A tank driving school needs a trainer in which one pupil feels the vehicle pitch, brake and bounce while he sees the ground around him. He drives head out of a hatch or under it when shut. The product is a hexapod motion platform with a driver's cab and a surrounding picture.

It stands in a heated hall on a level concrete floor that may not be drilled. It works a full school day with many starts and stops. It must hold its pose if power fails, and then be brought down. Stops need two independent channels, and the driver must be able to leave unaided. The cab must come off with the school's lift truck.

About 20 are built a year. It is a middle-priced product: cost matters, but after safety. The maker is a sheet-metal, welding and machining shop. Its laser table takes plate up to 1.5 m wide, and the volume pays for no moulds or casting tools.

| Need | Target or limit |
|---|---|
| Crew and equipment in the cab, besides cab and display | 550 kg |
| Surge and sway, each alone from mid height | ±200 mm |
| Heave | ±170 mm |
| Roll and pitch; yaw | ±18°; ±20° |
| Heave speed, over the whole travel | 300 mm/s |
| Heave acceleration near mid height | 0.4 g |
| Side deck above floor, parked | 1.1 m at most |
| Outline parked, length × width × height | 4.0 × 5.5 × 3.1 m at most |
| Mass without crew | 1,500 kg at most |
| Picture, driver head out | 160° wide; 40° high straight ahead |
| Supply | 230 V single phase, 32 A |
| Lift truck forks | 120 × 50 mm, 650 mm between centres |

---

**What the legs must lift**

I estimate 630 kg for everything that moves: 140 for the frame with its upper joints, and 490 for cab, decks and display. With 550 kg inside, that makes 1,180 kg. The legs set the deck height, the motion and most of the power, so I start there.

I put the lower joints on a radius of 780 mm in pairs 200 apart, and the upper joints on 555 mm in pairs 150 apart, between the lower pairs. In plan each leg then spans 556 mm. A leg of 730 mm between joints rises √(730² − 556²) = 473 mm, and at 1,030 mm it rises 867 mm. So 300 mm of stroke gives 394 mm of heave, and mid height lies 198 mm above parked.

At mid height a leg is 871 mm long. A shift of 200 mm straight along its plan makes it √(671² + 756²) = 1,011 mm, still inside the stroke.

A motor in line with the screw is the simpler actuator. But its 250 mm would stretch the parked leg to 980 mm and lift the deck by another 334 mm, to 1.3 m. I therefore fold the motor back beside the tube and join the two with a toothed belt. The deck's top then stands at 965 mm.

**Force and speed**

With the load central and the legs parked, each carries 1,180 × 9.81 / 6 / 0.648 = 3.0 kN. Tilted poses with the load off centre are far worse. Over all combinations of leg ends I estimate 7.9 kN with the load on the seat and 8.4 kN with it in the middle of the cab.

A 3 kW servo motor gives 8 N m. Driving a 25 × 10 ball screw directly it would push 4.4 kN, about half of what is needed. Pulleys of 24 and 48 teeth double that: 2π × 16 × 0.88 / 0.010 = 8.8 kN. At 3,600 rpm the screw makes 30 turns a second, which is 300 mm/s. The amplifier stops at 10 N m, or 11 kN, and I size the joints for that.

A ball screw runs back under load, so each motor has a spring-applied brake. Its 13 N m holds 2π × 26 / 0.010 = 16 kN.

**Inside a leg**

The screw sits in two angular-contact bearings at its foot, clamped by a C45 ring onto which the tube screws. The chromed C45 rod screws onto the ball nut and clamps a steel piston between them. An acetal band guides the piston in the aluminium tube, and a bronze bush guides the rod at the nose. At full stroke only 67 mm separates band and bush. A leg with a cross joint at each end carries little side load besides its own weight and its motor's; what these put on band and bush is still to be worked out. The rod is free to turn in the tube, since two cross joints alone would bind.

Limit switches open 1.5 mm beyond each end of the stroke to cut the torque, and polyurethane buffers begin at 3 mm. A leg arriving at full speed brings an estimated 75 J plus the work of the weight. With a failed brake the lower buffer gives an estimated 16.3 mm at 1.6 kN/mm, which is 26 kN; it goes solid at 17.6 mm. The upper gives 13.7 of its 14.4 mm. Both margins are thin for estimates: the buffers must be tested, and lengthened if they go solid. 26 kN is also more than the 11 kN of normal duty, so the joints must be recalculated for it, and the leg must be inspected after such a stop.

Each joint pin is a hardened 20 mm bar. At 11 kN each half of the eye pushes with 5.5 kN, 21 mm from the middle of its ear: 5,500 × 21 / 785 = 147 MPa. The lower cross is worse off: its 30 mm journal sees up to 11,000 × 47 / 2,651 = 195 MPa at a shoulder drawn sharp. That needs a fillet and a fatigue sum before release. The lower swivels run in paired taper bearings. Both upper trunnion blocks are doweled to one milled saddle, so their line doesn't depend on the welded frame.

**Standing without anchors**

I allow 0.4 g sideways too. With the moving mass about 1.7 m up and shifted 0.2 m, the base then needs a tipping arm of (1,180 × 0.4 × 1.7 + 1,180 × 0.2) / 1,840 = 0.56 m. The stand's own feet give 0.60 m, which leaves almost nothing for an off-centre load. Six bolted outriggers, with feet on radii of 1.55 and 1.68 m, raise the arm to 1.39 m.

The stand is box tube, sawn and welded. The base plate and its three joint brackets in one piece would be wider than the 1.5 m laser table, so the brackets are welded on. The moving frame is a hexagon of 80 × 80 × 5 steel tube.

**Cab and lift truck**

The cab is a welded frame of 10 mm aluminium plate with 2 mm sheet screwed on. At this volume laser, saw and brake make nearly all of it without tools of its own. It stands on two 150 × 90 × 5 tubes at 650 mm centres, which take the forks. Inside they are 140 × 80, of which 68 mm of height stays free above the bolt heads. Eight M12 bolts hold it to the frame. To remove it, one undoes them, takes off the lattice behind the hatch, disconnects the cables, lifts the cab and draws it out to the rear.

The hatch swings on a 45 mm pivot. A man on the tip of the open hatch bends it with 740 N m, which is 83 MPa. The driver cranks the hatch round through a self-locking 40:1 worm, so a tilted cab can't swing it. The rear door has a slam latch with an inside release and is never locked.

**The picture**

Three flat screens form three sides of a hexagon. Projectors in front would throw the shadow of driver and hatch, so I project from behind. The light needs about 2.2 m from lens to screen. Laid out straight, that would lengthen the front pod by more than 1 m and break the 4.0 m limit. A mirror on the pod's back wall folds it.

Deck, pods and truss are large weldments, good to about 3 mm a metre. Picked shims, wide sleeves and clamp washers let a pod float 5 mm each way on the deck and the truss 8 mm on the pods.

**Power, stops and cables**

Lifting the full load from parked at full speed takes 1,180 × 9.81 × 0.46 / 0.88 = 6.1 kW at the motor shafts for about a second. A 15 ohm resistor takes what the legs feed back: 26² × 15 = 10 kW at its peak.

The amplifiers sit in a cabinet between the legs and hang through its hood, so each lifts out singly. The two cables from each motor to the cabinet hang in loops tied at both ends, so no plug feels them move. The cabinet's rear upper edge is cut back 80 mm at 45° to clear the plugs and cable arms. Stop button, lock-out key, door and hatch lock act on two channels. A 48 V battery parks the base after a mains failure.

**Assembly and service**

Each leg is built on its belt housing, from bearings to nose cap. The stand is welded and levelled, and the cabinet goes in while the middle is open. Legs follow, then the moving frame, decks, cab, pods and truss. A lid that carries no load opens the belt case for inspection and tensioning, but changing the belt means taking the leg out.

**Check against the brief**

- Payload 550 kg: not shown. I estimate 8.4 kN at rest in the worst pose against 8.8 kN rated. That leaves little to accelerate with there. The moving parts must be weighed and the forces worked out again; above 8.8 kN the motors must grow.
- Surge and sway ±200 mm: met, about 225 mm in the worst direction.
- Heave ±170 mm: met, ±196 mm.
- Roll and pitch ±18°, yaw ±20°: met, at least 20° and 23°. These hold for one motion at a time.
- Heave speed 300 mm/s: met, 356 mm/s at the top, where it is slowest.
- Acceleration 0.4 g: to be tested. A central load asks 3.5 kN of each leg, besides the torque that spins up its motor.
- Deck height: met as drawn, 965 mm. The screw brakes asked for below lengthen the legs. With 90 mm more the deck would stand at 965 + √(820² − 556²) − 473 = 1,095 mm, so that is the most that they and any longer buffers may take together.
- Outline: met, about 3.6 × 4.9 × 2.76 m.
- Mass: met by estimate, 1,290 kg; to be weighed.
- Picture: height met, about 50° ahead above the edge of the roof. Width met: the screens span over 180°, but the hood on the open hatch rises above the driver's eyes. If it were 200 mm deep, it would hide much of the picture from about 75° to his right, 5° too early. It is therefore 100 mm deep and ends close behind the periscopes. At eye level its nearest corner is about 30 mm ahead of his eyes and 465 mm to the side, so the view is clear to 90° − arctan(30 / 465) = 86°. The hatch itself still hides what lies more than about 5° below his eyes there.
- Driving under the shut hatch: provided, with a seat that slides down and three periscopes. How much of the picture they show is to be worked out.
- Supply: not shown. 6.8 kW lasting is 29.6 A at a power factor of 1, but below 0.92 it exceeds 32 A. The bus supply must be chosen for that, and the short peak is to be measured.
- Forks: the tubes fit, with 140 × 68 mm free. The rear outrigger's foot reaches about 0.3 m behind them, so the truck's reach is to be tested.
- Pose held with sound belts, lowering without mains, two-channel stops: provided, to be tested.
- Pose held with a broken belt: missed. Each brake acts through its leg's one belt, so if a belt breaks, that leg runs in, and from high up it hits its buffer harder than the buffer can absorb. Before release each screw needs a spring-applied brake of its own that closes if the belt breaks. The leg has no room for it and must grow, so deck height and motion must then be checked again.
- No drilling of the floor: for tipping met by estimate, an arm of 1.39 m against 0.56 m. Sliding isn't shown: the feet need a friction of 1,180 × 0.4 / 1,840 = 0.26, to be proved with their soles on the hall's concrete.
- Driver leaving unaided: missed. The door opens from inside, but the cab floor is 1.06 m up when parked and about 0.4 m higher after a stop at the top, and the hall must provide steps. These can't suit both heights, so before release the cab also needs a folding ladder that the driver can let down to the floor from either. While it is down it must hold both stop channels open, and it must be folded away before the base is lowered.
- A full school day's duty: to be tested, above all the life of the belts and the heat in the braking resistor, which bears only 300 W lasting.
- Cost: not costed.

The model doesn't yet include the changes asked for above: it lacks the screw brakes, the longer legs they need, the fillet on the lower cross's journal, and the folding ladder with its link to the stop channels.

design.py (build123d, millimetres) builds the pieces and their assembly, and ends with product, the parts list, where each made piece names the folder of its shop programs. Part 1 of 6:

FILE: design.py
"""Hexapod motion simulator platform: a driver's cab and three display pods on six ball screw legs, drawn parked."""

from functools import cache
from math import asin, atan2, cos, degrees, dist, pi, radians, sin, sqrt, tan

from build123d import *


# ---------------------------------------------------------------- Stock: width, height, wall, corner radius
BEAM_TUBE, ARM_TUBE, RAIL_TUBE = (150, 80, 4, 8), (80, 80, 5, 10), (50, 50, 4, 6)  # steel
FORK_TUBE, POST_TUBE, SILL_TUBE, TRUSS_TUBE = (150, 90, 5, 6), (150, 30, 3, 0), (50, 50, 3, 0), (25, 25, 3, 0)  # aluminium
THICK, PLATE, FRAME, SKIN = 20, 12, 10, 2
CLEAR = {3: 3.4, 4: 4.5, 5: 5.5, 6: 6.6, 8: 9, 10: 11, 12: 13.5, 16: 18}
SLEEVE = {10: (11, 18), 12: (14, 20)}  # welded into tubes that a bolt passes through
CLINCH = {4: (5.4, 7.9), 5: (6.4, 8.7)}  # shank and body of self-clinching nuts
RIVET_NUT = (9, 15)  # M6

# ---------------------------------------------------------------- Stand
CORNERS, SIDES = (-90, 30, 150), (-30, 90, 210)  # bearings of the lower and the upper joint pairs
TIER, STAND_Z = 80, 165  # height of a tube, middle of the lower tier
STAND_TOP = STAND_Z + 1.5 * TIER
SIDE_R, CORNER_R, SPUR_R, SPOKE_R = 650, 950, 1080, 60
BEAM_R = SIDE_R - BEAM_TUBE[0] / 2
BEAM_HALF = (CORNER_R - BEAM_R / 2) / sin(radians(60))
RISER_GAP, BRACE_LEG, CAP_T = 125, 205, 4
FLANGE, FLANGE_BOLTS = (220, 90), [(u, v) for u in (-82, 82) for v in (-25, 25)]
BONDING_BOLT = (340, -320)  # the site's bonding conductor goes under this bolt
OUTRIGGER, BOSS_D, BOSS_H, BOSS_FLAT = 580, 100, 86, 28
FOOT_THREAD, FOOT_BOSS_H, INNER_FOOT, SOLE_T = 24, 25, (597, 415), 3
ANCHOR, TIP_ANCHOR_R, ANCHOR_D, ANCHOR_BAR = (545, 570), 920, 25, (40, 30)
BASE_TOP = STAND_TOP + PLATE
BASE_EDGE = (616, 227)  # where the base plate meets a joint bracket
DIP, DIP_AT = (76, 116), (612, 150)  # a belt housing dips into this window when its leg lies flattest

# ---------------------------------------------------------------- Legs; heights run along the leg from its lower joint
LOWER_R, LOWER_HALF, LOWER_Z, SWIVEL_TOE = 780, 100, 395, 18
UPPER_R, UPPER_HALF = 555, 75
LEG, STROKE, LEAD, MID_HEAVE = 730, 300, 10, 198
PIN_D, NEEDLE, PIN_WASHER, PIN_SHIM = 20, (20, 26, 20), (20.2, 36, 1.5), (20.2, 36, 0.5)
CROSS_D, CROSS_FLATS, WASHER_SEAT, LEAD_IN = 60, 45, (36.2, 1.4), 0.5
YOKE_W, YOKE_SPAN, YOKE_GAP, YOKE_THROAT, UPPER_YOKE = 45, 80, 46.25, 48, 68
SWIVEL_BEARING, SEAL_RING, BLOCK_FROM, BLOCK_TO, BLOCK_W = (30, 55, 17), (30.1, 53, 0.3), 45, 125, 84
SWIVEL_SEATS = (BLOCK_FROM + 2, BLOCK_TO - 2 - SWIVEL_BEARING[2])
BLOCK_SCREWS, BLOCK_DOWELS = [(x, y) for x in (62, 108) for y in (-24, 24)], [(85, -30), (85, 30)]
TRUNNION, HANGER_SCREW, HANGER_DOWEL = 48, 12, 24  # inner faces of the trunnion blocks, their screws and dowels
SADDLE, SADDLE_PAD = (2 * (TRUNNION + THICK), 62, 21), (90, 9)
SADDLE_SCREWS = [(x, y) for x in (-30, 30) for y in (-18, 18)]
THRUST_WASHER, TRUNNION_WASHER, TRUNNION_NUT = (22, 38, 1.5), (20.1, 35, 2.75), (17, 30, 11)
TRUNNION_D, TRUNNION_SHOULDER, SHOULDER_D = PIN_D - 0.01, TRUNNION - THRUST_WASHER[2], 36  # 20 h6
NUT_SEAT = TRUNNION + THICK + THRUST_WASHER[2] + TRUNNION_WASHER[2]
STUB_FROM, STUB_TO, STUB_RELIEF = NUT_SEAT - 0.75, NUT_SEAT + TRUNNION_NUT[2] + 1.75, (15.4, 0.6, 1.2, 25)  # the outer trunnion's thread
RELIEF_D, RELIEF_R, RELIEF_W, RELIEF_ANGLE = PIN_D - 0.6, 0.8, 1.4, 15  # grinding relief DIN 509 E 0.8 x 0.3
PIN_SEAT, CUP_SEAT, DOWEL_SEAT = PIN_D - 0.04, SWIVEL_BEARING[1] - 0.06, {6: 5.98, 10: 9.98, 16: 15.97}  # press fits
PIN_ENTRY, NEEDLE_SEAT = PIN_D + 0.02, NEEDLE[1] - 0.02  # the pin slides through the first ear; 26 N6 for drawn cups
COVER_Z, HOUSING_Z, POCKET_Z, MOTOR_Z, BEARING_Z = 85, 97, 135, 145, 143
HOUSING_W, HOUSING_NOSE, HOUSING_R, LIP_BORE, COVER_END, LID_T = 104, 56, 16, 39, 70, 3
THRUST_BEARING = (20, 47, 14)
RING_Z = BEARING_Z + 2 * THRUST_BEARING[2]
RING_D, RING_PCD, RING_FLOOR, TUBE_Z, NOSE_END = 100, 86, 6, RING_Z + 12, 641
TUBE_D, TUBE_BORE, TUBE_THREAD, SPIGOT, FINE, RELIEF = 70, 60, 62, 12, 1.5, 3.15
# A limit switch opens 1.5 past each end of the stroke, and the amplifier's torque is off 5 ms later, as the buffer is touched. The leg then brings 75 J
# at 300 mm/s, and the weight at rated load adds 8.4 kN inward or 3.9 outward at worst. With the brake closing after 30 ms, the lower buffer (1.6 kN/mm)
# gives 12 mm at 19 kN and the upper (1.4 kN/mm) 11 at 15; with no brake, 16.3 and 13.7. They go solid at 17.6 and 14.4, and the yoke meets the nose at 18.
LOWER_BUFFER, UPPER_BUFFER, OVERTRAVEL = (28, 45, 40), (46, 55, 34), 3
NUT_Z, NUT_D, NUT_L, NUT_NOSE, NUT_BARE = RING_Z + RING_FLOOR + LOWER_BUFFER[2] + OVERTRAVEL, 45, 40, 19, 3
PISTON_TOP, PISTON_LIP, PISTON_D, BAND_D, BAND_SEAT = 54, 4, TUBE_BORE - 0.8, TUBE_BORE - 0.3, 53  # from the nut's foot
MAGNET, MAGNET_REACH = (BAND_SEAT + 0.1, 58.5, 6), 5  # a switch answers this far each side of the magnet's middle
BAND_Z, BAND_L, MAGNET_Z = NUT_BARE + MAGNET[2], 18, NUT_Z + NUT_BARE + MAGNET[2] / 2
LIMIT_Z = MAGNET_Z + STROKE + OVERTRAVEL / 2 + MAGNET_REACH  # the upper limit switch
GALLERY_D, GALLERY_TOP, SEAL_Z, SEAL_CORD, SPANNER_HOLE = 55.6, 37, 39, 2.5, 6.2
GREASE_Z = (BAND_Z + BAND_L + GALLERY_TOP) / 2
ROD_D, ROD_BORE, NUT_THREAD, YOKE_THREAD, ROD_SOCKET, ROD_NOSE = 45, 28, 40, 36, 17, 18
ROD_Z = NUT_Z + NUT_L + PISTON_LIP
ROD_L, RUN_OUT = LEG - UPPER_YOKE - ROD_Z, ROD_SOCKET + 4
TUBE_END = NUT_Z + PISTON_TOP + STROKE + OVERTRAVEL + UPPER_BUFFER[2] + SPIGOT
SCREW_D, GUIDE_L = 25, 20
SCREW_END = NUT_Z + NUT_L + NUT_NOSE + STROKE + OVERTRAVEL + UPPER_BUFFER[2]  # the nut stays off the tip guide even with the buffer flat
BELT_PITCH, BELT_W, BELT_CENTRES, MOTOR_TEETH, SCREW_TEETH, PULLEY_Z = 5, 25, 121, 24, 48, 104  # HTD 425-5M-25
GROOVE_DEPTH, GROOVE_R, GROOVE_FLARE, TOOTH_TIP_R = 2.16, 1.6, 6, 0.48  # tooth gaps HTD 5M, ISO 13050
KEY, TAKE_UP, JACK_Z = 6, 4, MOTOR_Z + 9
MOTOR_W, MOTOR_L, MOTOR_PILOT, MOTOR_PCD, MOTOR_SHAFT = 100, 250, 95, 115, 19  # IEC 60072 flange FT115
MOTOR_SOCKET, SOCKET_H, HOME_SOCKET, MOTOR_CORNER, STRAP_Z = 22, 20, 32, 26, 328
BRACKET_T, TIE_SLOT, TIE_SPAN = 3, (9, 3.5), 11  # cable brackets: each tie goes through two slots
PLUG_X, ARM_LEAN, ARM_TIE, ARM_SCREWS = -8, 16, 141, [(-45, y) for y in (-18, 18)]  # plugs and cable arm, from the motor's end
COVER_SCREWS = [(-38, -38), (-38, 38), (58, -42), (58, 42)]
LID_SCREWS = [(100, -42), (100, 42), (BELT_CENTRES + 42, 0)]
COVER_DOWELS = [(30, 45.5), (38, -45.5)]
YOKE_SCREWS = [(x, y) for x in (-13, 13) for y in (-28, 28)]
SWITCH_SCREWS, SWITCH_H = [(-14, 112), (14, 130)], 36

# ---------------------------------------------------------------- Moving frame and decks
FRAME_TOP, FRAME_SHORT_R, FRAME_LONG_R = 960, 480, 400
EYE_Y, POD_R, POD_HALF, PODS = -590, 1266, 724, (30, 90, 150)  # the screens are three sides of a hexagon round the driver
# Deck, pods and truss are weldments, good to 3 mm a metre. The pods stand 12 apart, and each of their bolts has a shim that is picked on assembly
# and a wide sleeve under a clamp washer: a pod floats 5 each way on the deck, and the truss 8 each way on the pods
POD_SHIM, CLAMP_WASHER, POD_SLEEVE, HEADER_SLEEVE = (10.5, 50, 3), (11, 50, 6), (19, 25), (26, 32)
DECK_R, DECK_HALF = POD_R - POD_SHIM[2], 730
BRACKET_END = EYE_Y + DECK_R - RAIL_TUBE[0]
DECK_REAR, DECK_INNER, DECK_T, TREAD_H, TREAD_PITCH, TREAD_GROOVE, TREAD_ANGLE = -770, 402, 5, 1.5, 40, 20, 60
GUARD, GUARD_SCREWS = (100, 40, 4), [(-35, 0), (35, 0)]
JOISTS, TIE_X, POD_BOLTS = (-260, 140), 200, (-560, -330, 330, 560)

# ---------------------------------------------------------------- Cab
FORK_X, FORK_REAR, PALLET_REAR, PALLET_FRONT, PALLET_HALF, PALLET_T, PALLET_BOLT = 325, -1270, -1330, 340, 545, 8, 60
PALLET_Z, PALLET_NOSE = FRAME_TOP + FORK_TUBE[1], (270, 648)  # the nose lies under the footwell
FLOOR = PALLET_Z + PALLET_T
RIBS, RIB, SKIRT_T, SKIRT_BOLT_Z = (-717, -131), (30, 60), 5, PALLET_Z - 40
SKIRT_SCREWS = [(y, PALLET_Z + PALLET_T / 2) for y in (-908, -246, 0)]
CAB_HALF, CAB_REAR, CAB_FRONT, CAB_SEAM, CAB_TOP, ROOF_FALL, WRAP = 535, -1030, 80, -530, 2008, 7, 30
DOOR_X, DOOR_Z, DOOR_PROUD, DOORWAY = (-280, 340), (1255, 1955), 12, (-262, 1272, 318, 1938)
HINGE_X, HINGE_R, LEAF_W, LEAF_T, KNUCKLES, DOOR_SWING = 343, 3, 20, 1.5, 14, 178.5
HINGE_Y = CAB_REAR - DOOR_PROUD - HINGE_R
LATCH, LATCH_PAN, LATCH_RIM, LATCH_THROW, LATCH_CATCH, LATCH_RAMP = (-187, 1648), (94, 72), (114, 92), 16, 9, 12
DOOR_PLAY, DOOR_FOAM, DOOR_SWITCH = 0.8, (-276, 1540, -264, 1720), (-276, 1745, -264, 1785)
CONTACT_SCREWS = [(DOOR_SWITCH[0] + 6, z) for z in (DOOR_SWITCH[1] + 6, DOOR_SWITCH[3] - 10)]
LATCH_SCREWS = [(x, z) for x in (-51, 51) for z in (-40, 40)]
FAN, FAN_D, FAN_W, FAN_PITCH = (-372, 1856), 172, 150, 162
LOUVRE_PANEL, LOUVRE, LOUVRE_FIRST, LOUVRE_PITCH, LOUVRE_COUNT = (-452, FLOOR + 1, 503, 1226), (66, 10, 5), (-219, 1120), (104, 16), (6, 5)
SIDE_BOX, SIDE_BOX_DEPTH = (-460, 1130, 10, 1835), 100
FOOTWELL_HALF, FOOTWELL_TOP, FOOTWELL_DEPTH, FOOTWELL_FALL = 260, 1800, 560, 23
REAR_SCREWS = [(x, z) for x in range(-444, 445, 222) for z in (1240, 1980)] + [(x, z) for x in (-490, 490) for z in (1482, 1725)]
REAR_SCREWS += [(490, 1928), (-331, 1296), (-331, 1496), (-331, 1696)]
LOUVRE_SCREWS = [(x, 1211) for x in range(-289, 378, 222)] + [(x, 1092) for x in (-289, -149, -33, 86, 155, 377)] + [(x, 1072) for x in (-440, 155, 490)]
FAN_PLATE_SCREWS = [(FAN[0] + x, z) for x in (-80, 80) for z in (1740, 1947)]
FAN_SCREWS = [(FAN[0], FAN[1] + way * FAN_PITCH / 2) for way in (-1, 1)]
STRIP_SCREWS = [(385, z) for z in range(1272, 1938, 133)]
FIXED_LEAF_SCREWS, DOOR_LEAF_SCREWS = [(HINGE_X + 13, z) for z in range(1290, 1921, 210)], [(HINGE_X - 14, z) for z in range(1305, 1906, 200)]
SIDE_SCREWS = [(-1000, z) for z in range(1086, 1969, 294)] + [(-628, z) for z in range(1086, 1930, 281)] + [(-870, 1072)]
BAY_SCREWS = [(-500, z) for z in (1143, 1384, 1650, 1916)] + [(-247, 1886), (-247, 1086), (48, 1086), (48, 1470), (48, 1846), (-290, 1072), (10, 1072)]
FRONT_SCREWS = [(x, z) for x in (-490, 490) for z in (1086, 1470, 1840)] + [(0, 1840)]
HATCHWAY, HATCH, HATCH_T, HATCH_EDGE, HATCH_LIFT = (560, 450), (720, 480), 50, 12, 10
COAMING_T, COAMING_DROP, COAMING_LIP, HEADREST = 25, 30, (15, 6), (260, 90, 2025)
HATCH_PIVOT, HATCH_ARM = (345, 750), 305
PIVOT_D, PIVOT_SHANK, PIVOT_FLANGE, PIVOT_BLOCK, PIVOT_KEY = 45, 28, (80, 10), (80, 100), (40, 8, 7)
PIVOT_BUSH, PIVOT_PCD = (PIVOT_D, 50, 30), 64
BUSH_SEAT, HATCH_BORE = PIVOT_BUSH[1] - 0.05, PIVOT_D + 0.1
GEAR_Z, GEAR_H, GEAR_RATIO, WORM_X, CRANK_Y, CRANK_R = -FRAME - PIVOT_BLOCK[1], 60, 40, 40, 170, 65
GEAR_SCREWS = [(x, y) for x in (-39, 69) for y in (-29, 29)]
STOP_R, STOP_D, LOCK_R, LOCK_D, LOCK_STROKE, LOCK_NOSE = 60, 16, 100, 10, 10, HATCH_LIFT - 1
HATCH_POCKET, HATCH_POCKET_X, HATCH_POCKET_DEPTH = (520, 430), 375, 38
HOOD_FOOT, HOOD_TOP, HOOD_H, HOOD_DEPTH, HOOD_Y, PERISCOPE, PERISCOPES, PERISCOPE_Y = 520, 150, 145, 100, -50, (90, 60), (-110, 0, 110), -65
FLAP_Y, FLAP_DROP, FLAP_BARREL, FLAP_HALF, FLAP_L, FLAP_T, FLAP_MIRROR = -185, 20, 16, 160, 215, 3, (-155, 132, 155, 208)
FLAP_HINGE_SCREWS, FLAP_SCREWS = [(-35, 20), (35, 20)], [(-20, 24), (20, 24)]
# The driver sits head out: the padded hatchway is round his neck, the headrest behind him, and his eyes are level with the middle of the screens.
# Under the shut hatch he runs the seat forward and down and leans back 30 degrees. He folds the periscopes' lower mirror down to 45 degrees:
# its middle is then level with his eyes, 148 under the hatch's ceiling, and his crown is 28 clear of the pad there.
# The back folds flat toward the door, level with its sill
SEAT_HINGE, SEAT_HALF, SEAT_PAN, CUSHION, BACK_HALF, BACK_L, BACK_LEAN = (-300, 170), 200, 405, 60, 175, 555, 12
SEAT_RUNNER, SEAT_SLOPE, SEAT_TRAVEL = (-250, 200), 30, 240
SEAT_SCREWS = [(x, y) for x in (-218, 218) for y in (-300, 85)]
COLUMN_FOOT, COLUMN_L, COLUMN_LEAN, PEDAL_X, PEDAL_HINGE, PEDAL_LEAN = 440, 670, 28, 130, (480, 35), 25
CONTROL_SCREWS, CONTROL_SOCKET = [(x, y) for x in (-215, 215) for y in (400, 590)], (70, 410)
INTERLOCK, GRAB_RAIL, GRAB_SPAN, ROOF_BUMPER, ROOF_BUMPER_AT = (-335, 90), (-235, 45), 380, (42, 20, 14), (466, 24)
ROOF_SCREWS = [(INTERLOCK[0] + x, INTERLOCK[1]) for x in (-50, 50)] + [(GRAB_RAIL[0] + x, GRAB_RAIL[1]) for x in (0, GRAB_SPAN)]

# ---------------------------------------------------------------- Display pods and truss
POD_FOOT, POD_TOP, SILL_Z, SCREEN_T, TAPE_T = FRAME_TOP - RAIL_TUBE[1], 2600, 1500, 4, 1
SCREEN = (3 - POD_HALF, 1513, POD_HALF - 3, 2582)
POD_BACK, POD_TAPER, LAP = POD_R + POST_TUBE[0], 14.5, 30
POD_LINE = [(POD_BACK, POD_TOP + SKIN), (2415, 2205), (2460, 2168), (2578, 1496), (2565, 1433), (POD_BACK, POD_FOOT)]
BELLY_L, POD_SCREW, POD_PILOT, CABLE_HOLE, CABLE_HOLE_Z = 760, 4.8, 3.8, 25, 1000
SHELF_TILT, SHELF_L, SHELF_HALF, SHELF_Z, SHELF_T, STRUT_Y, STRUT_AT = 19, 380, 215, 1026, 3, 192, 330
PROJECTOR, PROJECTOR_AT, PROJECTOR_SCREWS = (290, 340, 120), 220, [(-90, -110), (-90, 110), (90, 0)]
MIRROR, BATTEN_Y = (140, -380, 665, 380), 210
HEADER_BOLT = (POD_R + 90, 640)
POD_GRIP, TRUSS_FOOT = SILL_TUBE[0] + POD_SHIM[2] + RAIL_TUBE[0], POD_TOP + POD_SHIM[2]
FILM_T, SEAM_DEPTH, TRIM, TRIM_PROUD, TRIM_SCREW_Z = 0.3, 15, (30, 15, 2), 8, range(1520, 2581, 265)
TRUSS_HALF, KING_X, TRUSS_TOP, STAY_X, CLEAT = 1470, 530, 2748, 40, (50, 50, 5, 155)
TRUSS_Y, CHORD_Z = EYE_Y + TRUSS_TUBE[0] / 2, TRUSS_FOOT + TRUSS_TUBE[0] / 2
LATTICE_T, LATTICE_FOOT, LATTICE_SLOT, LATTICE_WASHER = 6, 2090, (24, 10), (8.4, 24, 2)
HANGER_BOLTS, BULKHEAD_BOLTS = [(x, TRUSS_FOOT - 24) for x in range(-510, 511, 255)], [(x, 2116) for x in (-440, 0, 440)]

# ---------------------------------------------------------------- Electrics
CABINET_HALF, CABINET_Y, CABINET_TOP, SPACER_H, TRAY_T, TRAY_RIM = 280, (-310, 250), 570, 8, 5, 32
TRAY_Z = BASE_TOP + SPACER_H
TRAY_TOP = TRAY_Z + TRAY_T
TRAY_BOLTS = [(x, y) for x in (-250, 250) for y in (-190, 35)] + [(-125, 225), (125, 225)]
HOOD_SCREW_Y, PANEL_SCREWS = (-260, -30, 200), [(x, z) for x in (-255, 0, 255) for z in (TRAY_Z + 21, CABINET_TOP - 17)]
BEVEL, BEVEL_ANGLE, HOOD_LIP = 80, 45, 28  # the rear upper edge is cut back from the room that the plugs and cable arms of legs 1 and 2 sweep
SERVICE_COVER = (85, 335, 245, 450)
SERVICE_SCREWS = [(x, z) for x in (SERVICE_COVER[0] + 9, SERVICE_COVER[2] - 9) for z in (SERVICE_COVER[1] + 9, SERVICE_COVER[3] - 9)]
AMPLIFIER, AMPLIFIER_FLANGE, AMPLIFIER_AT, AMPLIFIER_SCREWS = (64, 80, 180), (70, 114, 3), (200, 58), [(0, -51), (0, 51)]
SOCKET_X, AMPLIFIER_SOCKET, SOCKET_TOP = -15, 25, 15
BUS_SUPPLY, BATTERY, RESISTOR, FILTER, LOGIC_SUPPLY = (110, 110, 100), (150, 115, 170), (140, 45, 90), (140, 50, 60), (125, 66, 120)
RAIL_X, RAIL_Y, RAIL_L, RAIL_H = 75, -246, 370, 7.5  # EN 60715 top-hat rail 35 x 7.5
RAIL_SCREWS = (-178, 0, 178)
DEVICES = {"Breaker": (208, 36, 85, 70), "Cab breaker": (180, 18, 85, 70), "Logic breaker": (161, 18, 85, 70), "Terminals": (110, 80, 72, 60),
           "Contactor": (44, 45, 85, 90), "Safety relay": (-62, 68, 100, 105)}  # place, width, length across the rail, height
CONTACTOR_PITCH = 47
COMPUTER, COMPUTER_Y, COMPUTER_SCREWS = (250, 160, 120), -30, [(x, y) for x in (-60, 60) for y in (-60, 60)]
BOARD, BOARD_Y, BOARD_LIFT, BOARD_T = (100, 70), -150, 10, 1.6
BOARD_HOLES = [(x, y) for x in (-45, 45) for y in (-30, 30)]
CAB_SOCKET, MAINS_GLAND, EARTH_STUD, EARTH_NUT, TIE_MOUNT = (0, 90), (200, 490), (200, 233), 4.7, (20, 5)
DESK_SOCKET, HOOD_STUD, STAND_EARTH, PILLAR_H, CAB_EARTH = (-55, -195), (45, -180), (215, -150), 20, (70, -215)
GATE_SOCKET, RESISTOR_GLAND, RESISTOR_THREAD, RESISTOR_CORD = (-15, -195), (0, 362), 16, 9
COOLER, COOLER_PITCH, VENT_Z = (120, 120, 38), 105, 430
COOLER_Y, GUARD_WIRE, VENT, VENTS_Y, VENTS_X = -140, 1.6, (110, 8), range(-110, 41, 30), range(-220, -159, 30)
COOLER_SCREWS = [(u * COOLER_PITCH / 2, v * COOLER_PITCH / 2) for u in (-1, 1) for v in (-1, 1)]
FRONT_STUD, REAR_STUD, COVER_STUD, GLAND_THREAD, CORD_D = (245, 420), (70, -62), (120, 410), 25, 15
BRIDGE_R, BRIDGE_H, BRIDGE_TIE, POST_H, POST_FOOT = 240, 46, 32, 138, [(-12, -18), (12, -18)]
POST_SLOTS = ((58, 0), (122, 25))  # height and slope of the tie on a standing and on a hanging cable post
JUNCTION_BOX, JUNCTION_Y, GENERATOR, GENERATOR_Y = (200, 140, 70), -60, (200, 180, 70), 170
STOP_BOX, STOP_AT, FLOOR_HOLE, GROMMET_D = (72, 72, 62), (-485, 1600), (-200, -380), 40


# ================================================================ Sketches and features that many pieces share
UP, DOWN = (Align.CENTER, Align.CENTER, Align.MIN), (Align.CENTER, Align.CENTER, Align.MAX)
X, Y, Z = Vector(1, 0, 0), Vector(0, 1, 0), Vector(0, 0, 1)
FLIP, BOTH = Rot(180, 0, 0), (1, -1)


def turn(angle):
    return Rot(0, 0, angle)


def at(x, y, z, out=Z):
    """A place whose z axis points along out."""
    return Plane((x, y, z), z_dir=out).location


def point(place, x=0, y=0, z=0):
    return (place * Pos(x, y, z)).position


def heading(place, way=Z):
    return point(place, *way) - place.position


def on_face(points, z=0, out=Z):
    return [at(x, y, z, out) for x, y in points]


def circle_of(count, diameter, start=45):
    return [(diameter / 2 * cos(radians(start + 360 * k / count)), diameter / 2 * sin(radians(start + 360 * k / count))) for k in range(count)]


def polygon(points, plane=Plane.XY):
    """A sketch through corners (u, v) or (u, v, radius)."""
    if sum(a[0] * b[1] - a[1] * b[0] for a, b in zip(points, [*points[1:], points[0]])) < 0:
        points = points[::-1]
    with BuildSketch(plane) as sketch:
        Polygon(*[tuple(p[:2]) for p in points], align=None)
        for u, v, *radius in points:
            if radius and radius[0]:
                fillet(sketch.vertices().sort_by_distance((u, v, 0))[0], radius[0])
    return sketch.sketch


def window(u0, v0, u1, v1, radius=0, plane=Plane.XY):
    return polygon([(u0, v0, radius), (u1, v0, radius), (u1, v1, radius), (u0, v1, radius)], plane)


def centred(size, radius=0, centre=(0, 0), plane=Plane.XY):
    return window(centre[0] - size[0] / 2, centre[1] - size[1] / 2, centre[0] + size[0] / 2, centre[1] + size[1] / 2, radius, plane)


def inset(box, by):
    return box[0] + by, box[1] + by, box[2] - by, box[3] - by


def slots(length, width, centres=((0, 0),), plane=Plane.XY, angle=0):
    with BuildSketch(plane) as sketch:
        with Locations(*centres):
            SlotOverall(length, width, rotation=angle)
    return sketch.sketch


def hexagon(across_flats, z=0):
    return polygon(circle_of(6, across_flats / cos(radians(30)), 0), Plane.XY.offset(z))


def fan_outline(diameter, width, centre=FAN):
    with BuildSketch() as sketch:
        with Locations(centre):
            Circle(diameter / 2)
            Rectangle(width, diameter, mode=Mode.INTERSECT)
    return sketch.sketch


def belt_outline(large, small, z):
    """Two circles of these radii, on the screw and on the motor, with their tangents."""
    c = (large - small) / BELT_CENTRES
    s = sqrt(1 - c * c)
    with BuildSketch(Plane.XY.offset(z)) as sketch:
        with BuildLine():
            first = ThreePointArc((large * c, large * s), (-large, 0), (large * c, -large * s))
            second = ThreePointArc((BELT_CENTRES + small * c, -small * s), (BELT_CENTRES + small, 0), (BELT_CENTRES + small * c, small * s))
            Line(first @ 1, second @ 0)
            Line(second @ 1, first @ 0)
        make_face()
    return sketch.sketch


def half_section(*corners):
    """The section of a round piece through corners (diameter, z) or (diameter, z, chamfer)."""
    plain, points = [Vector(c[0] / 2, c[1]) for c in corners], []
    for k, corner in enumerate(corners):
        neighbours = (plain[k - 1], plain[(k + 1) % len(plain)])
        points += [plain[k] + (n - plain[k]).normalized() * corner[2] for n in neighbours] if len(corner) > 2 else [plain[k]]
    return polygon([(p.X, p.Y) for p in points], Plane.XZ)


def cut(sketch, amount, both=False):
    extrude(sketch, amount, both=both, mode=Mode.SUBTRACT)


def drill(diameter, depth, places):
    with Locations(*places):
        Cylinder(diameter / 2, depth, align=DOWN, mode=Mode.SUBTRACT)


def countersink(thread, depth, places):
    """Clearance holes for ISO 10642 heads."""
    drill(CLEAR[thread], depth, places)
    with Locations(*places):
        Cone(thread / 2, 1.12 * thread, 0.62 * thread, align=DOWN, mode=Mode.SUBTRACT)


def lead_in(diameter, places):
    with Locations(*places):
        Cone(diameter / 2, diameter / 2 + LEAD_IN, LEAD_IN, align=DOWN, mode=Mode.SUBTRACT)


def tie_slots(places):
    """Two slots for each cable tie; the cable runs along x."""
    for place in places:
        cut(slots(*TIE_SLOT, [(0, way * TIE_SPAN / 2) for way in BOTH], Plane(place)), BRACKET_T, both=True)


def boss(diameter, height, places):
    with Locations(*places):
        Cylinder(diameter / 2, height, align=UP)


def plate(sketch, thickness, *holes):
    """A flat piece with rows of through holes (diameter, centres)."""
    extrude(sketch, thickness)
    for diameter, centres in holes:
        drill(diameter, thickness, on_face(centres, thickness))


def box_tube(section, length, start=0, end=0):
    """A sawn tube along x from the origin, with its mitres."""
    w, h, wall, radius = section
    first, last = (tan(radians(m)) * w for m in (start, end))
    extrude(centred((w, h), radius, plane=Plane.YZ.offset(-w)), length + 2 * w)
    cut(centred((w - 2 * wall, h - 2 * wall), max(radius - wall, 0), plane=Plane.YZ.offset(-w)), length + 2 * w)
    extrude(polygon([(-first, -w), (length - last, -w), (length + last, w), (first, w)]), h, both=True, mode=Mode.INTERSECT)


def crossing(p, u, q, v):
    """Where the level line from p along u meets that from q along v."""
    return p + u * ((q - p).cross(v).Z / u.cross(v).Z)


def folded(corners, t, flanges):
    """Sheet whose outside lies on z = 0, with an inner bend radius of t. corners: the outside mould lines, anticlockwise;
    flanges: {edge: (angle, outside length, inset of both ends)}, folded toward +z."""
    corners = [Vector(*c) for c in corners]
    ways = [(b - a).normalized() for a, b in zip(corners, [*corners[1:], corners[0]])]
    setbacks = [2 * t * tan(radians(flanges[k][0] / 2)) if k in flanges else 0 for k in range(len(corners))]
    lines = [(c + Z.cross(w) * s, w) for c, w, s in zip(corners, ways, setbacks)]
    flat = [crossing(*lines[k - 1], *lines[k]) for k in range(len(lines))]
    extrude(polygon([(p.X, p.Y) for p in flat]), t)
    for k, (angle, length, margin) in flanges.items():
        leg = Vector(cos(radians(angle)), sin(radians(angle))) * (length - setbacks[k])
        with BuildSketch(Plane(flat[k] + ways[k] * margin, x_dir=ways[k].cross(Z), z_dir=-ways[k])) as section:
            with BuildLine():
                outer, inner = CenterArc((0, 2 * t), 2 * t, -90, angle), CenterArc((0, 2 * t), t, -90, angle)
                Polyline(outer @ 1, outer @ 1 + leg, inner @ 1 + leg, inner @ 1)
                Line(inner @ 0, outer @ 0)
            make_face()
        extrude(section.sketch, (flat[(k + 1) % len(flat)] - flat[k]).length - 2 * margin, dir=ways[k])


def tray(box, t, depths):
    """A rectangle of sheet with square flanges of these depths at its lower, right, upper and left edge."""
    u0, v0, u1, v1 = box
    folded([(u0, v0), (u1, v0), (u1, v1), (u0, v1)], t, {k: (90, depth, 0.5) for k, depth in enumerate(depths)})


def ring_member(corners, k, section):
    """Side k of a mitred ring of tube under the frame's top, from its outer corners: place, and (length, start mitre, end mitre)."""
    a, b, c, d = (corners[(k + i) % len(corners)] for i in (-1, 0, 1, 2))
    way, half = (c - b).normalized(), section[0] / 2
    start, end = (b - a).get_angle(way) / 2, way.get_angle(d - c) / 2
    origin = b + Z.cross(way) * half + way * half * tan(radians(start)) + Z * (FRAME_TOP - section[1] / 2)
    return Plane(origin, x_dir=way, z_dir=Z).location, ((c - b).length - half * (tan(radians(start)) + tan(radians(end))), start, -end)


def and_opposite(place):
    """A level tube's place, and that of the same tube turned over on the left side."""
    p, way = place.position, heading(place, X)
    return [place, Plane((-p.X, p.Y, p.Z), x_dir=(-way.X, way.Y, 0), z_dir=-Z).location]


def seen_from(place, others):
    return [place.inverse() * other for other in others]


# ================================================================ Where things stand
def leg_frames(corner, hand):
    """The places of one leg's swivel block, lower cross, cylinder, upper yoke, upper cross and upper joint."""
    block = turn(corner) * Pos(LOWER_R, hand * LOWER_HALF, LOWER_Z) * turn(-hand * SWIVEL_TOE)
    plan = turn(corner + 60 * hand) * Pos(UPPER_R, -hand * UPPER_HALF, LOWER_Z)
    upper = Pos(0, 0, sqrt(LEG**2 - (plan.position - block.position).length ** 2)) * plan
    along, shank, shaft = (upper.position - block.position).normalized(), heading(block, X), heading(upper, X)
    lower_pin, upper_pin = shank.cross(along).normalized(), shaft.cross(along).normalized()
    frame = lambda where, pin, z: Plane(where.position, x_dir=pin.cross(z), z_dir=z).location
    return block, frame(block, lower_pin, shank), frame(block, lower_pin, along), frame(upper, upper_pin, -along), frame(upper, upper_pin, shaft), upper


BLOCKS, LOWER_CROSSES, LEGS, UPPER_YOKES, UPPER_CROSSES, UPPER_JOINTS = zip(*[leg_frames(corner, hand) for corner in CORNERS for hand in BOTH])
UPPER_Z = UPPER_JOINTS[0].position.Z
HANGER_H = FRAME_TOP - THICK - SADDLE[2] - UPPER_Z
MOTORS = [leg * Pos(BELT_CENTRES, 0, 0) for leg in LEGS]
CABLE_ARM = Plane((-MOTOR_W / 2 - BRACKET_T, 0, MOTOR_Z + MOTOR_L), x_dir=Z, z_dir=X).location
CORNER_FRAMES, SIDE_FRAMES = [turn(a) for a in CORNERS], [turn(a) for a in SIDES]
ROOTS = [c * Pos(CORNER_R + THICK, 0, STAND_Z) for c in CORNER_FRAMES] + [s * Pos(SPUR_R + THICK, 0, STAND_Z) for s in SIDE_FRAMES]
INNER_FEET = [s * Pos(INNER_FOOT[0], way * INNER_FOOT[1], 0) for s in SIDE_FRAMES for way in BOTH]
FEET = [root * Pos(OUTRIGGER, 0, -STAND_Z) for root in ROOTS] + INNER_FEET
BRACKET_BOLTS = [(TIP_ANCHOR_R, 0)] + [tuple(point(turn(60 * way), ANCHOR[0], -way * ANCHOR[1]))[:2] for way in BOTH]
HANGER_SCREWS, HANGER_DOWELS = ([(way * (TRUNNION + THICK / 2), side * y) for way in BOTH for side in BOTH] for y in (HANGER_SCREW, HANGER_DOWEL))
UPRIGHT = Plane.YZ.location  # a plate that stands across x

FRAME_HALF = (FRAME_LONG_R - FRAME_SHORT_R / 2) / sin(radians(60))
FRAME_RING = [point(s, FRAME_SHORT_R, y) for s in SIDE_FRAMES for y in (-FRAME_HALF, FRAME_HALF)]
HEXAGON = DECK_R / cos(radians(30))
DECK_RING = [Vector(DECK_HALF, DECK_REAR), Vector(HEXAGON, EYE_Y), Vector(HEXAGON / 2, EYE_Y + DECK_R)]
DECK_RING += [Vector(-p.X, p.Y) for p in DECK_RING[::-1]]
WING_BEARER, SIDE_RAIL, FRONT_RAIL, REAR_BEARER = (ring_member(DECK_RING, k, RAIL_TUBE) for k in (0, 1, 2, 5))
RAIL_Z = FRAME_TOP - RAIL_TUBE[1] / 2
WING_SCREWS, SIDE_RAIL_SCREWS, END_SCREW = (120, 600), (260, 700, 1140), 260  # along each tube
DECK_SCREWS = [tuple(point(place, x))[:2] for place, row in ((WING_BEARER[0], WING_SCREWS), (SIDE_RAIL[0], SIDE_RAIL_SCREWS),
                                                             (FRONT_RAIL[0], [END_SCREW]), (REAR_BEARER[0], [REAR_BEARER[1][0] - END_SCREW]))
               for x in row]
DECK_OUTLINE = [(DECK_INNER, DECK_REAR), *[(p.X - 1, p.Y) for p in DECK_RING[:2]], (HEXAGON / 2 - 1, EYE_Y + DECK_R - 1),
                (DECK_INNER, EYE_Y + DECK_R - 1)]
FRONT_PALLET_BOLTS = [tuple(point(c, FRAME_LONG_R - TIER / 2, way * PALLET_BOLT))[:2] for c in CORNER_FRAMES[1:] for way in BOTH]
REAR_PALLET_BOLTS = [(x, DECK_REAR + RAIL_TUBE[0] / 2) for x, _ in FRONT_PALLET_BOLTS]
FORK_GUARDS = [Pos(way * FORK_X, DECK_REAR, RAIL_Z) * Plane.XZ.location for way in BOTH]
FORKS = [Pos(way * FORK_X, FORK_REAR, FRAME_TOP + FORK_TUBE[1] / 2) * turn(90) for way in BOTH]

ROOF = Pos(0, CAB_REAR, CAB_TOP) * Rot(-ROOF_FALL, 0, 0)
ROOF_TOP = ROOF * Pos(0, 0, FRAME)
PIVOT = ROOF_TOP * Pos(*HATCH_PIVOT)
LOCK = PIVOT * Pos(0, LOCK_R, 0) * turn(30)
GEARBOX = PIVOT * Pos(0, 0, GEAR_Z)
PIVOT_SCREWS, PIVOT_DOWELS = circle_of(4, PIVOT_PCD), circle_of(2, PIVOT_PCD, 90)
WORM = Pos(WORM_X, 0, -GEAR_H / 2) * Rot(-90, 0, 0)
HATCH_TOP = PIVOT * Pos(HATCH_ARM, 0, HATCH_LIFT + HATCH_T)
FLAP = PIVOT * Pos(HATCH_ARM, FLAP_Y, HATCH_LIFT + HATCH_POCKET_DEPTH - FLAP_DROP)
SEAT_BACK = Pos(0, SEAT_HINGE[0], FLOOR + SEAT_HINGE[1]) * Rot(BACK_LEAN, 0, 0)
SEAT_WAY = heading(Rot(-SEAT_SLOPE, 0, 0), Y)
COLUMN = Pos(0, COLUMN_FOOT, 0) * Rot(COLUMN_LEAN, 0, 0) * Pos(0, 0, COLUMN_L)
PEDALS = [Pos(way * PEDAL_X, *PEDAL_HINGE) * Rot(-PEDAL_LEAN, 0, 0) for way in BOTH]


def across(y):
    """A wall drawn in (x, z) that grows toward the rear from y."""
    return Pos(0, y, 0) * Plane.XZ.location


def lengthwise(x):
    """A wall drawn in (y, z) that grows toward the right from x."""
    return Pos(x, 0, 0) * UPRIGHT


def eaves(y):
    return CAB_TOP - (y - CAB_REAR) * tan(radians(ROOF_FALL))


POD_FRAMES = [Pos(0, EYE_Y, 0) * turn(a) for a in PODS]
POD_SIDES = [Pos(POD_BACK, way * (POD_HALF + SKIN), 0) * turn(-way * POD_TAPER) * Rot(90 * way, 0, 0) for way in BOTH]
POD_SIDE_LINE = [Vector((x - POD_BACK) / cos(radians(POD_TAPER)), z) for x, z in POD_LINE]
SHELF = Pos(POD_R + SILL_TUBE[0], 0, SHELF_Z) * Rot(0, -SHELF_TILT, 0)
STRUT_TOP = Vector(POD_R + SILL_TUBE[0] / 2, 0, SILL_Z - SILL_TUBE[1] / 2)
STRUT_RUN = point(SHELF, STRUT_AT) - STRUT_TOP
RAFTER_FALL = degrees(atan2(TRUSS_TOP - CHORD_Z - TRUSS_TUBE[0] - 0.5, TRUSS_HALF - KING_X - TRUSS_TUBE[0]))
STAY_RUN = point(POD_FRAMES[0], *HEADER_BOLT) - Vector(STAY_X, EYE_Y + TRUSS_TUBE[0])
LINK_RUN = point(POD_FRAMES[1], HEADER_BOLT[0], -HEADER_BOLT[1]) - point(POD_FRAMES[0], *HEADER_BOLT)
LINK_MITRE = LINK_RUN.get_angle(STAY_RUN) - 90
LINK_ROOT = TRUSS_TUBE[0] / 2 / cos(radians(LINK_MITRE))
LINK = Plane(point(POD_FRAMES[0], *HEADER_BOLT, CHORD_Z), x_dir=LINK_RUN, z_dir=Z).location * Pos(LINK_ROOT, 0, 0)
CLEAT_BOLT = point(POD_FRAMES[0], HEADER_BOLT[0], -HEADER_BOLT[1])


def pod_skin_place(k):
    """The sheet on edge k of the pod's outline: x runs along the edge, z into the pod."""
    (x0, z0), (x1, z1) = POD_LINE[k : k + 2]
    return Plane((x0, 0, z0), x_dir=(x1 - x0, 0, z1 - z0), z_dir=(z1 - z0, 0, x0 - x1)).location


def pod_seam_screws(k):
    """The screws through both side panels into the flanges of the sheet on edge k."""
    way = (POD_SIDE_LINE[k + 1] - POD_SIDE_LINE[k]).normalized()
    spots = [POD_SIDE_LINE[k] + way * s + way.cross(Z) * 18 for s in {0: (100, 410, 720, 1030), 2: (60, 340, 620), 4: (70, 390, 710)}[k]]
    return [side * at(p.X, hand * p.Y, 0, -Z) for side, hand in zip(POD_SIDES, BOTH) for p in spots]


POST_SCREW_Z = range(1005, 2506, 300)
POST_SCREWS = [at(POD_BACK - 18, way * (POD_HALF + SKIN), z, Y * way) for way in BOTH for z in POST_SCREW_Z]
HEADER_SCREWS = on_face([(POD_BACK - 18, y) for y in (-500, 0, 500)], POD_TOP + SKIN)
TRIMS = [pod * Plane((POD_R - TRIM_PROUD, -way * (POD_HALF + TRIM[2]), z), x_dir=Z * way, z_dir=Y * way).location
         for pod, way, z in zip(POD_FRAMES[::2], BOTH, (SILL_Z, POD_TOP))]
POD_SPAN = 2 * (POD_HALF - POST_TUBE[1])
HEADER = Pos(POD_R + POST_TUBE[0] / 2, -POD_SPAN / 2, POD_TOP - POST_TUBE[1] / 2) * turn(90)

AMPLIFIERS = [turn(corner + 60 * hand) * Pos(AMPLIFIER_AT[0], -hand * AMPLIFIER_AT[1], CABINET_TOP) for corner in CORNERS for hand in BOTH]
BUS_SUPPLY_AT, LOGIC_SUPPLY_AT = Pos(0, 0, TRAY_TOP), Pos(-189, -260, TRAY_TOP)
BATTERY_AT, FILTER_AT = (Pos(x, 140, TRAY_TOP) * turn(90) for x in (-205, 235))
RESISTOR_AT = Pos(-135, 390, BASE_TOP)  # in free air on the base plate, ahead of the cabinet
BEVEL_FACE = Pos(0, CABINET_Y[0] + BEVEL, CABINET_TOP) * Rot(BEVEL_ANGLE, 0, 0)
FLANGE_SCREWS = [amplifier * screw for amplifier in AMPLIFIERS for screw in on_face(AMPLIFIER_SCREWS, AMPLIFIER_FLANGE[2])]
COOLER_AT = Plane((SKIN - CABINET_HALF, COOLER_Y, VENT_Z), x_dir=-Y, z_dir=-X).location
STUDS = [Pos(*EARTH_STUD, TRAY_TOP), Pos(*HOOD_STUD, CABINET_TOP - SKIN) * FLIP, at(FRONT_STUD[0], CABINET_Y[1] - SKIN, FRONT_STUD[1], -Y),
         BEVEL_FACE * Pos(*REAR_STUD, -SKIN) * FLIP, at(COVER_STUD[0], CABINET_Y[0], COVER_STUD[1], Y)]
EARTH_POINTS = [Pos(*STAND_EARTH, BASE_TOP + PILLAR_H), at(*CAB_EARTH, PALLET_Z, -Z), at(0, TIER - FRAME_LONG_R, FRAME_TOP - TIER / 2, Y)]
JUNCTION_AT, GENERATOR_AT = (Pos(0, y, PALLET_Z) * Rot(0, 180, 0) for y in (JUNCTION_Y, GENERATOR_Y))
STOP_BUTTON = Plane((STOP_AT[0], CAB_FRONT - SKIN - FRAME, STOP_AT[1]), x_dir=Z, z_dir=-Y).location
BRIDGES = [side * Pos(BRIDGE_R, 0, CABINET_TOP + BRIDGE_H) for side in SIDE_FRAMES]
# The two ends of the umbilical, then those of the data cable; each cable lies along x, on the post's +y side
POSTS = [Pos(-135, 85, CABINET_TOP), Pos(-130, 33, PALLET_Z) * turn(-30) * FLIP, Pos(150, 72, CABINET_TOP), Pos(170, 97, PALLET_Z) * turn(180) * FLIP]


def lug_screws(size):
    """The two screws through the mounting lugs of a bought case."""
    return [Pos(way * (size[0] / 2 + 8), 0, 3) for way in BOTH]


UNIT_SCREWS = [p * s for p, size in ((BUS_SUPPLY_AT, BUS_SUPPLY), (BATTERY_AT, BATTERY), (FILTER_AT, FILTER), (LOGIC_SUPPLY_AT, LOGIC_SUPPLY))
               for s in lug_screws(size)]
RESISTOR_SCREWS = [RESISTOR_AT * s for s in lug_screws(RESISTOR)]
CAB_UNIT_SCREWS = [p * s for p, size in ((JUNCTION_AT, JUNCTION_BOX), (GENERATOR_AT, GENERATOR)) for s in lug_screws(size)]
CAB_UNIT_SCREWS += [post * s for post in POSTS[1::2] for s in on_face(POST_FOOT, BRACKET_T)]
HOOD_POST_SCREWS = [post * s for post in POSTS[::2] for s in on_face(POST_FOOT, BRACKET_T)]
STOP_SCREWS = [STOP_BUTTON * s for s in lug_screws(STOP_BOX)]
TIE_MOUNTS = [Pos(x, 470, BASE_TOP) * turn(-90) for x in (75, 100)] + [Pos(-310, y, FLOOR) * turn(-90) for y in (-520, -850)]
TIE_MOUNTS += [Plane((-310, CAB_REAR + SKIN + FRAME, z), x_dir=Z, z_dir=Y).location for z in (1260, 1670)]
TIE_MOUNTS += [corner * Pos(r, hand * JOISTS[0], z) * FLIP for corner, hand in zip(CORNER_FRAMES[1:], BOTH)
               for r, z in ((FRAME_LONG_R - TIER / 2, FRAME_TOP - TIER), (620, POD_FOOT), (880, POD_FOOT))]
TIE_MOUNTS += [Pos(0, FRAME_SHORT_R - TIER / 2, FRAME_TOP) * turn(90)]
TIE_MOUNTS += [motor * Plane((0, MOTOR_W / 2, MOTOR_Z + 168), x_dir=Z, z_dir=Y).location for motor in MOTORS]
TIE_MOUNTS += [Plane((-276, CAB_REAR + SKIN + FRAME, FAN[1]), x_dir=Z, z_dir=Y).location]
TIE_MOUNTS += [Pos(-440, -110, FLOOR) * turn(90), STOP_BUTTON * Pos(-240, 0, 0), *[ROOF * Pos(x, 1040, 0) * FLIP for x in (-330, -50, 230)]]
TIE_MOUNTS += [Pos(way * 220, 60, PALLET_Z) * turn(90) * FLIP for way in BOTH]
HOOD_SCREWS = [at(way * CABINET_HALF, y, TRAY_Z + 21, X * way) for way in BOTH for y in HOOD_SCREW_Y]
END_SCREWS = [at(x, y, z, way) for y, way in zip(CABINET_Y, (-Y, Y)) for x, z in PANEL_SCREWS]
END_SCREWS[1:6:2] = [BEVEL_FACE * Pos(x, -19, 0) for x, _ in PANEL_SCREWS[1::2]]


def in_plan(places):
    return [tuple(p.position)[:2] for p in places]


# ================================================================ Stand
def make_stand_beam():
    with BuildPart() as p:
        box_tube(BEAM_TUBE, 2 * BEAM_HALF, -30, 30)
        drill(FOOT_THREAD + 1, BEAM_TUBE[2], on_face([(BEAM_HALF + way * INNER_FOOT[1], BEAM_R - INNER_FOOT[0]) for way in BOTH], -TIER / 2, -Z))
    return p.part


def make_stand_riser():
    with BuildPart() as p:
        box_tube(BEAM_TUBE, BEAM_HALF - RISER_GAP, 0, 30)
        drill(ANCHOR_D, TIER, [at(ANCHOR[1] - RISER_GAP, BEAM_R - ANCHOR[0], TIER / 2)])
    return p.part


def make_riser_cap():
    with BuildPart() as p:
        plate(centred((BEAM_TUBE[0] - CAP_T, TIER - CAP_T), 6), CAP_T)
    return p.part


def make_anchor_bush():
    # Takes an M16 bolt of the joint bracket
    with BuildPart() as p:
        revolve(half_section((0, -TIER), (ANCHOR_D - 0.2, -TIER, 1), (ANCHOR_D - 0.2, 0, 1), (16, 0), (16, -36), (14, -36), (14, -42), (0, -42)),
                Axis.Z)
    return p.part


def make_anchor_block():
    # Takes the outer M16 bolt of the joint bracket
    with BuildPart() as p:
        extrude(centred(ANCHOR_BAR, plane=Plane.YZ), CORNER_R - TIP_ANCHOR_R, both=True)
        drill(16, ANCHOR_BAR[1], [at(0, 0, ANCHOR_BAR[1] / 2)])
    return p.part


def make_corner_plate():
    with BuildPart() as p:
        plate(window(-203, -FLANGE[1] / 2, 203, STAND_TOP - STAND_Z, 4), THICK, (16, FLANGE_BOLTS))
    return p.part


def make_spur():
    with BuildPart() as p:
        box_tube(ARM_TUBE, SPUR_R - SIDE_R)
    return p.part


def make_spur_brace():
    with BuildPart() as p:
        box_tube(ARM_TUBE, BRACE_LEG * sqrt(2), -45, 45)
    return p.part


def make_spur_flange():
    with BuildPart() as p:
        plate(centred(FLANGE, 6), THICK, (16, FLANGE_BOLTS))
    return p.part


def make_spoke():
    with BuildPart() as p:
        box_tube(ARM_TUBE, SIDE_R - BEAM_TUBE[0] - SPOKE_R)
    return p.part


def make_hub_plate():
    # Ties the three spokes together
    with BuildPart() as p:
        plate(hexagon(280), PLATE, (50, [(0, 0)]))
    return p.part


def make_outrigger_flange():
    with BuildPart() as p:
        plate(centred(FLANGE, 6), THICK, (CLEAR[16], [*FLANGE_BOLTS, (0, 0)]))  # the middle hole vents the tube
    return p.part

def make_outrigger_tube():
    with BuildPart() as p:
        box_tube(ARM_TUBE, OUTRIGGER - THICK - BOSS_FLAT)
    return p.part


def make_outrigger_boss():
    with BuildPart() as p:
        revolve(half_section((FOOT_THREAD, 0), (BOSS_D, 0, 2), (BOSS_D, BOSS_H, 4), (0, BOSS_H), (0, 70), (21, 70), (21, 62), (FOOT_THREAD, 62)),
                Axis.Z)
        cut(window(-BOSS_D, -BOSS_D, -BOSS_FLAT, BOSS_D), BOSS_H)
    return p.part


def make_foot_boss():
    # Welded under a stand beam
    with BuildPart() as p:
        revolve(half_section((FOOT_THREAD, 0), (50, 0, 2), (50, FOOT_BOSS_H, 0.5), (FOOT_THREAD, FOOT_BOSS_H)), Axis.Z)
    return p.part


def make_foot_pad():
    with BuildPart() as p:
        revolve(half_section((0, SOLE_T), (110, SOLE_T, 1), (110, 14), (100, 19), (50, 24), (42, 32), (0, 32)), Axis.Z)
    return p.part


def make_foot_stud():
    with BuildPart() as p:
        extrude(hexagon(27, 32), 18)
        boss(FOOT_THREAD, 108, [Pos(0, 0, 50)])
    return p.part


def dip_windows(corners):
    for corner in corners:
        for way in BOTH:
            cut(centred(DIP, 15, (DIP_AT[0], way * DIP_AT[1]), Plane(corner)), PLATE)


def make_base_plate():
    # One plate with its three joint brackets is wider than the laser's table, so they are welded on
    with BuildPart() as p:
        plate(polygon([tuple(point(c, BASE_EDGE[0], -way * BASE_EDGE[1]))[:2] for c in CORNER_FRAMES for way in BOTH]), PLATE,
              (8, [*TRAY_BOLTS, BONDING_BOLT]), (5, [STAND_EARTH, *in_plan(RESISTOR_SCREWS)]))
        dip_windows(CORNER_FRAMES)
    return p.part


def make_lower_bracket():
    blocks = seen_from(CORNER_FRAMES[0] * Pos(0, 0, LOWER_Z), BLOCKS[:2])
    edge = [BASE_EDGE, (860, 203, 30), (940, 120, 30)]
    with BuildPart() as p:
        plate(polygon(edge + [(x, -y, *r) for x, y, *r in edge[::-1]]), PLATE, (CLEAR[16], BRACKET_BOLTS))
        dip_windows([Pos()])
        countersink(10, PLATE, [b * s for b in blocks for s in on_face(BLOCK_SCREWS, 0, -Z)])
        drill(DOWEL_SEAT[10], PLATE, [b * s for b in blocks for s in on_face(BLOCK_DOWELS, PLATE)])
    return p.part


# ================================================================ End joints
def make_swivel_block():
    foot, half = BASE_TOP - LOWER_Z, BLOCK_W / 2
    seat, inner, outer = CUP_SEAT, SWIVEL_SEATS[0] + SWIVEL_BEARING[2], SWIVEL_SEATS[1]
    with BuildPart() as p:
        extrude(polygon([(-half, foot), (half, foot), (half, 20), (20, half), (-20, half), (-half, 20)]), BLOCK_TO - BLOCK_FROM)
        bore = [(0, BLOCK_FROM), (seat + 1, BLOCK_FROM), (seat, BLOCK_FROM + 0.5), (seat, inner), (48, inner), (48, outer), (seat, outer),
                (seat, BLOCK_TO - 0.5), (seat + 1, BLOCK_TO), (0, BLOCK_TO)]
        revolve(half_section(*[(d, z - BLOCK_FROM) for d, z in bore]), Axis.Z, mode=Mode.SUBTRACT)  # seats of two 32006 bearings
        drill(10, 22, [at(y, foot, x - BLOCK_FROM, -Y) for x, y in BLOCK_SCREWS])
        drill(8.5, 26, [at(y, foot, x - BLOCK_FROM, -Y) for x, y in BLOCK_SCREWS])
        drill(10.02, 16, [at(y, foot, x - BLOCK_FROM, -Y) for x, y in BLOCK_DOWELS])
        drill(6, half, [at(0, half, (BLOCK_TO - BLOCK_FROM) / 2, Y)])  # grease goes in between the bearings, and out under their seal rings
    return p.part


def make_taper_ring(cone):
    """The cup or the cone of a 32006 bearing, the wide end of its raceway on z = 0."""
    d, gap, width = SWIVEL_BEARING[0 if cone else 1], 0.02 * cone, SWIVEL_BEARING[2]
    with BuildPart() as p:
        revolve(half_section((d, 0), (50 - gap, 0), (42 - gap, width), (d, width)), Axis.Z)
    return p.part


def cross_eye():
    """Two flats with recesses that centre the shims and thrust washers, and the seat of two HK2020 needle bearings.
    A drawn cup may not bear on a shoulder: the collar of the press mandrel sets its depth."""
    for way in BOTH:
        cut(centred((CROSS_D, 20), centre=(0, way * (CROSS_FLATS / 2 + 10))), 40, both=True)
    flats = [at(0, way * CROSS_FLATS / 2, 0, Y * way) for way in BOTH]
    drill(*WASHER_SEAT, flats)
    drill(NEEDLE_SEAT, CROSS_FLATS, flats[:1])
    lead_in(NEEDLE_SEAT, [flat * Pos(0, 0, -WASHER_SEAT[1]) for flat in flats])
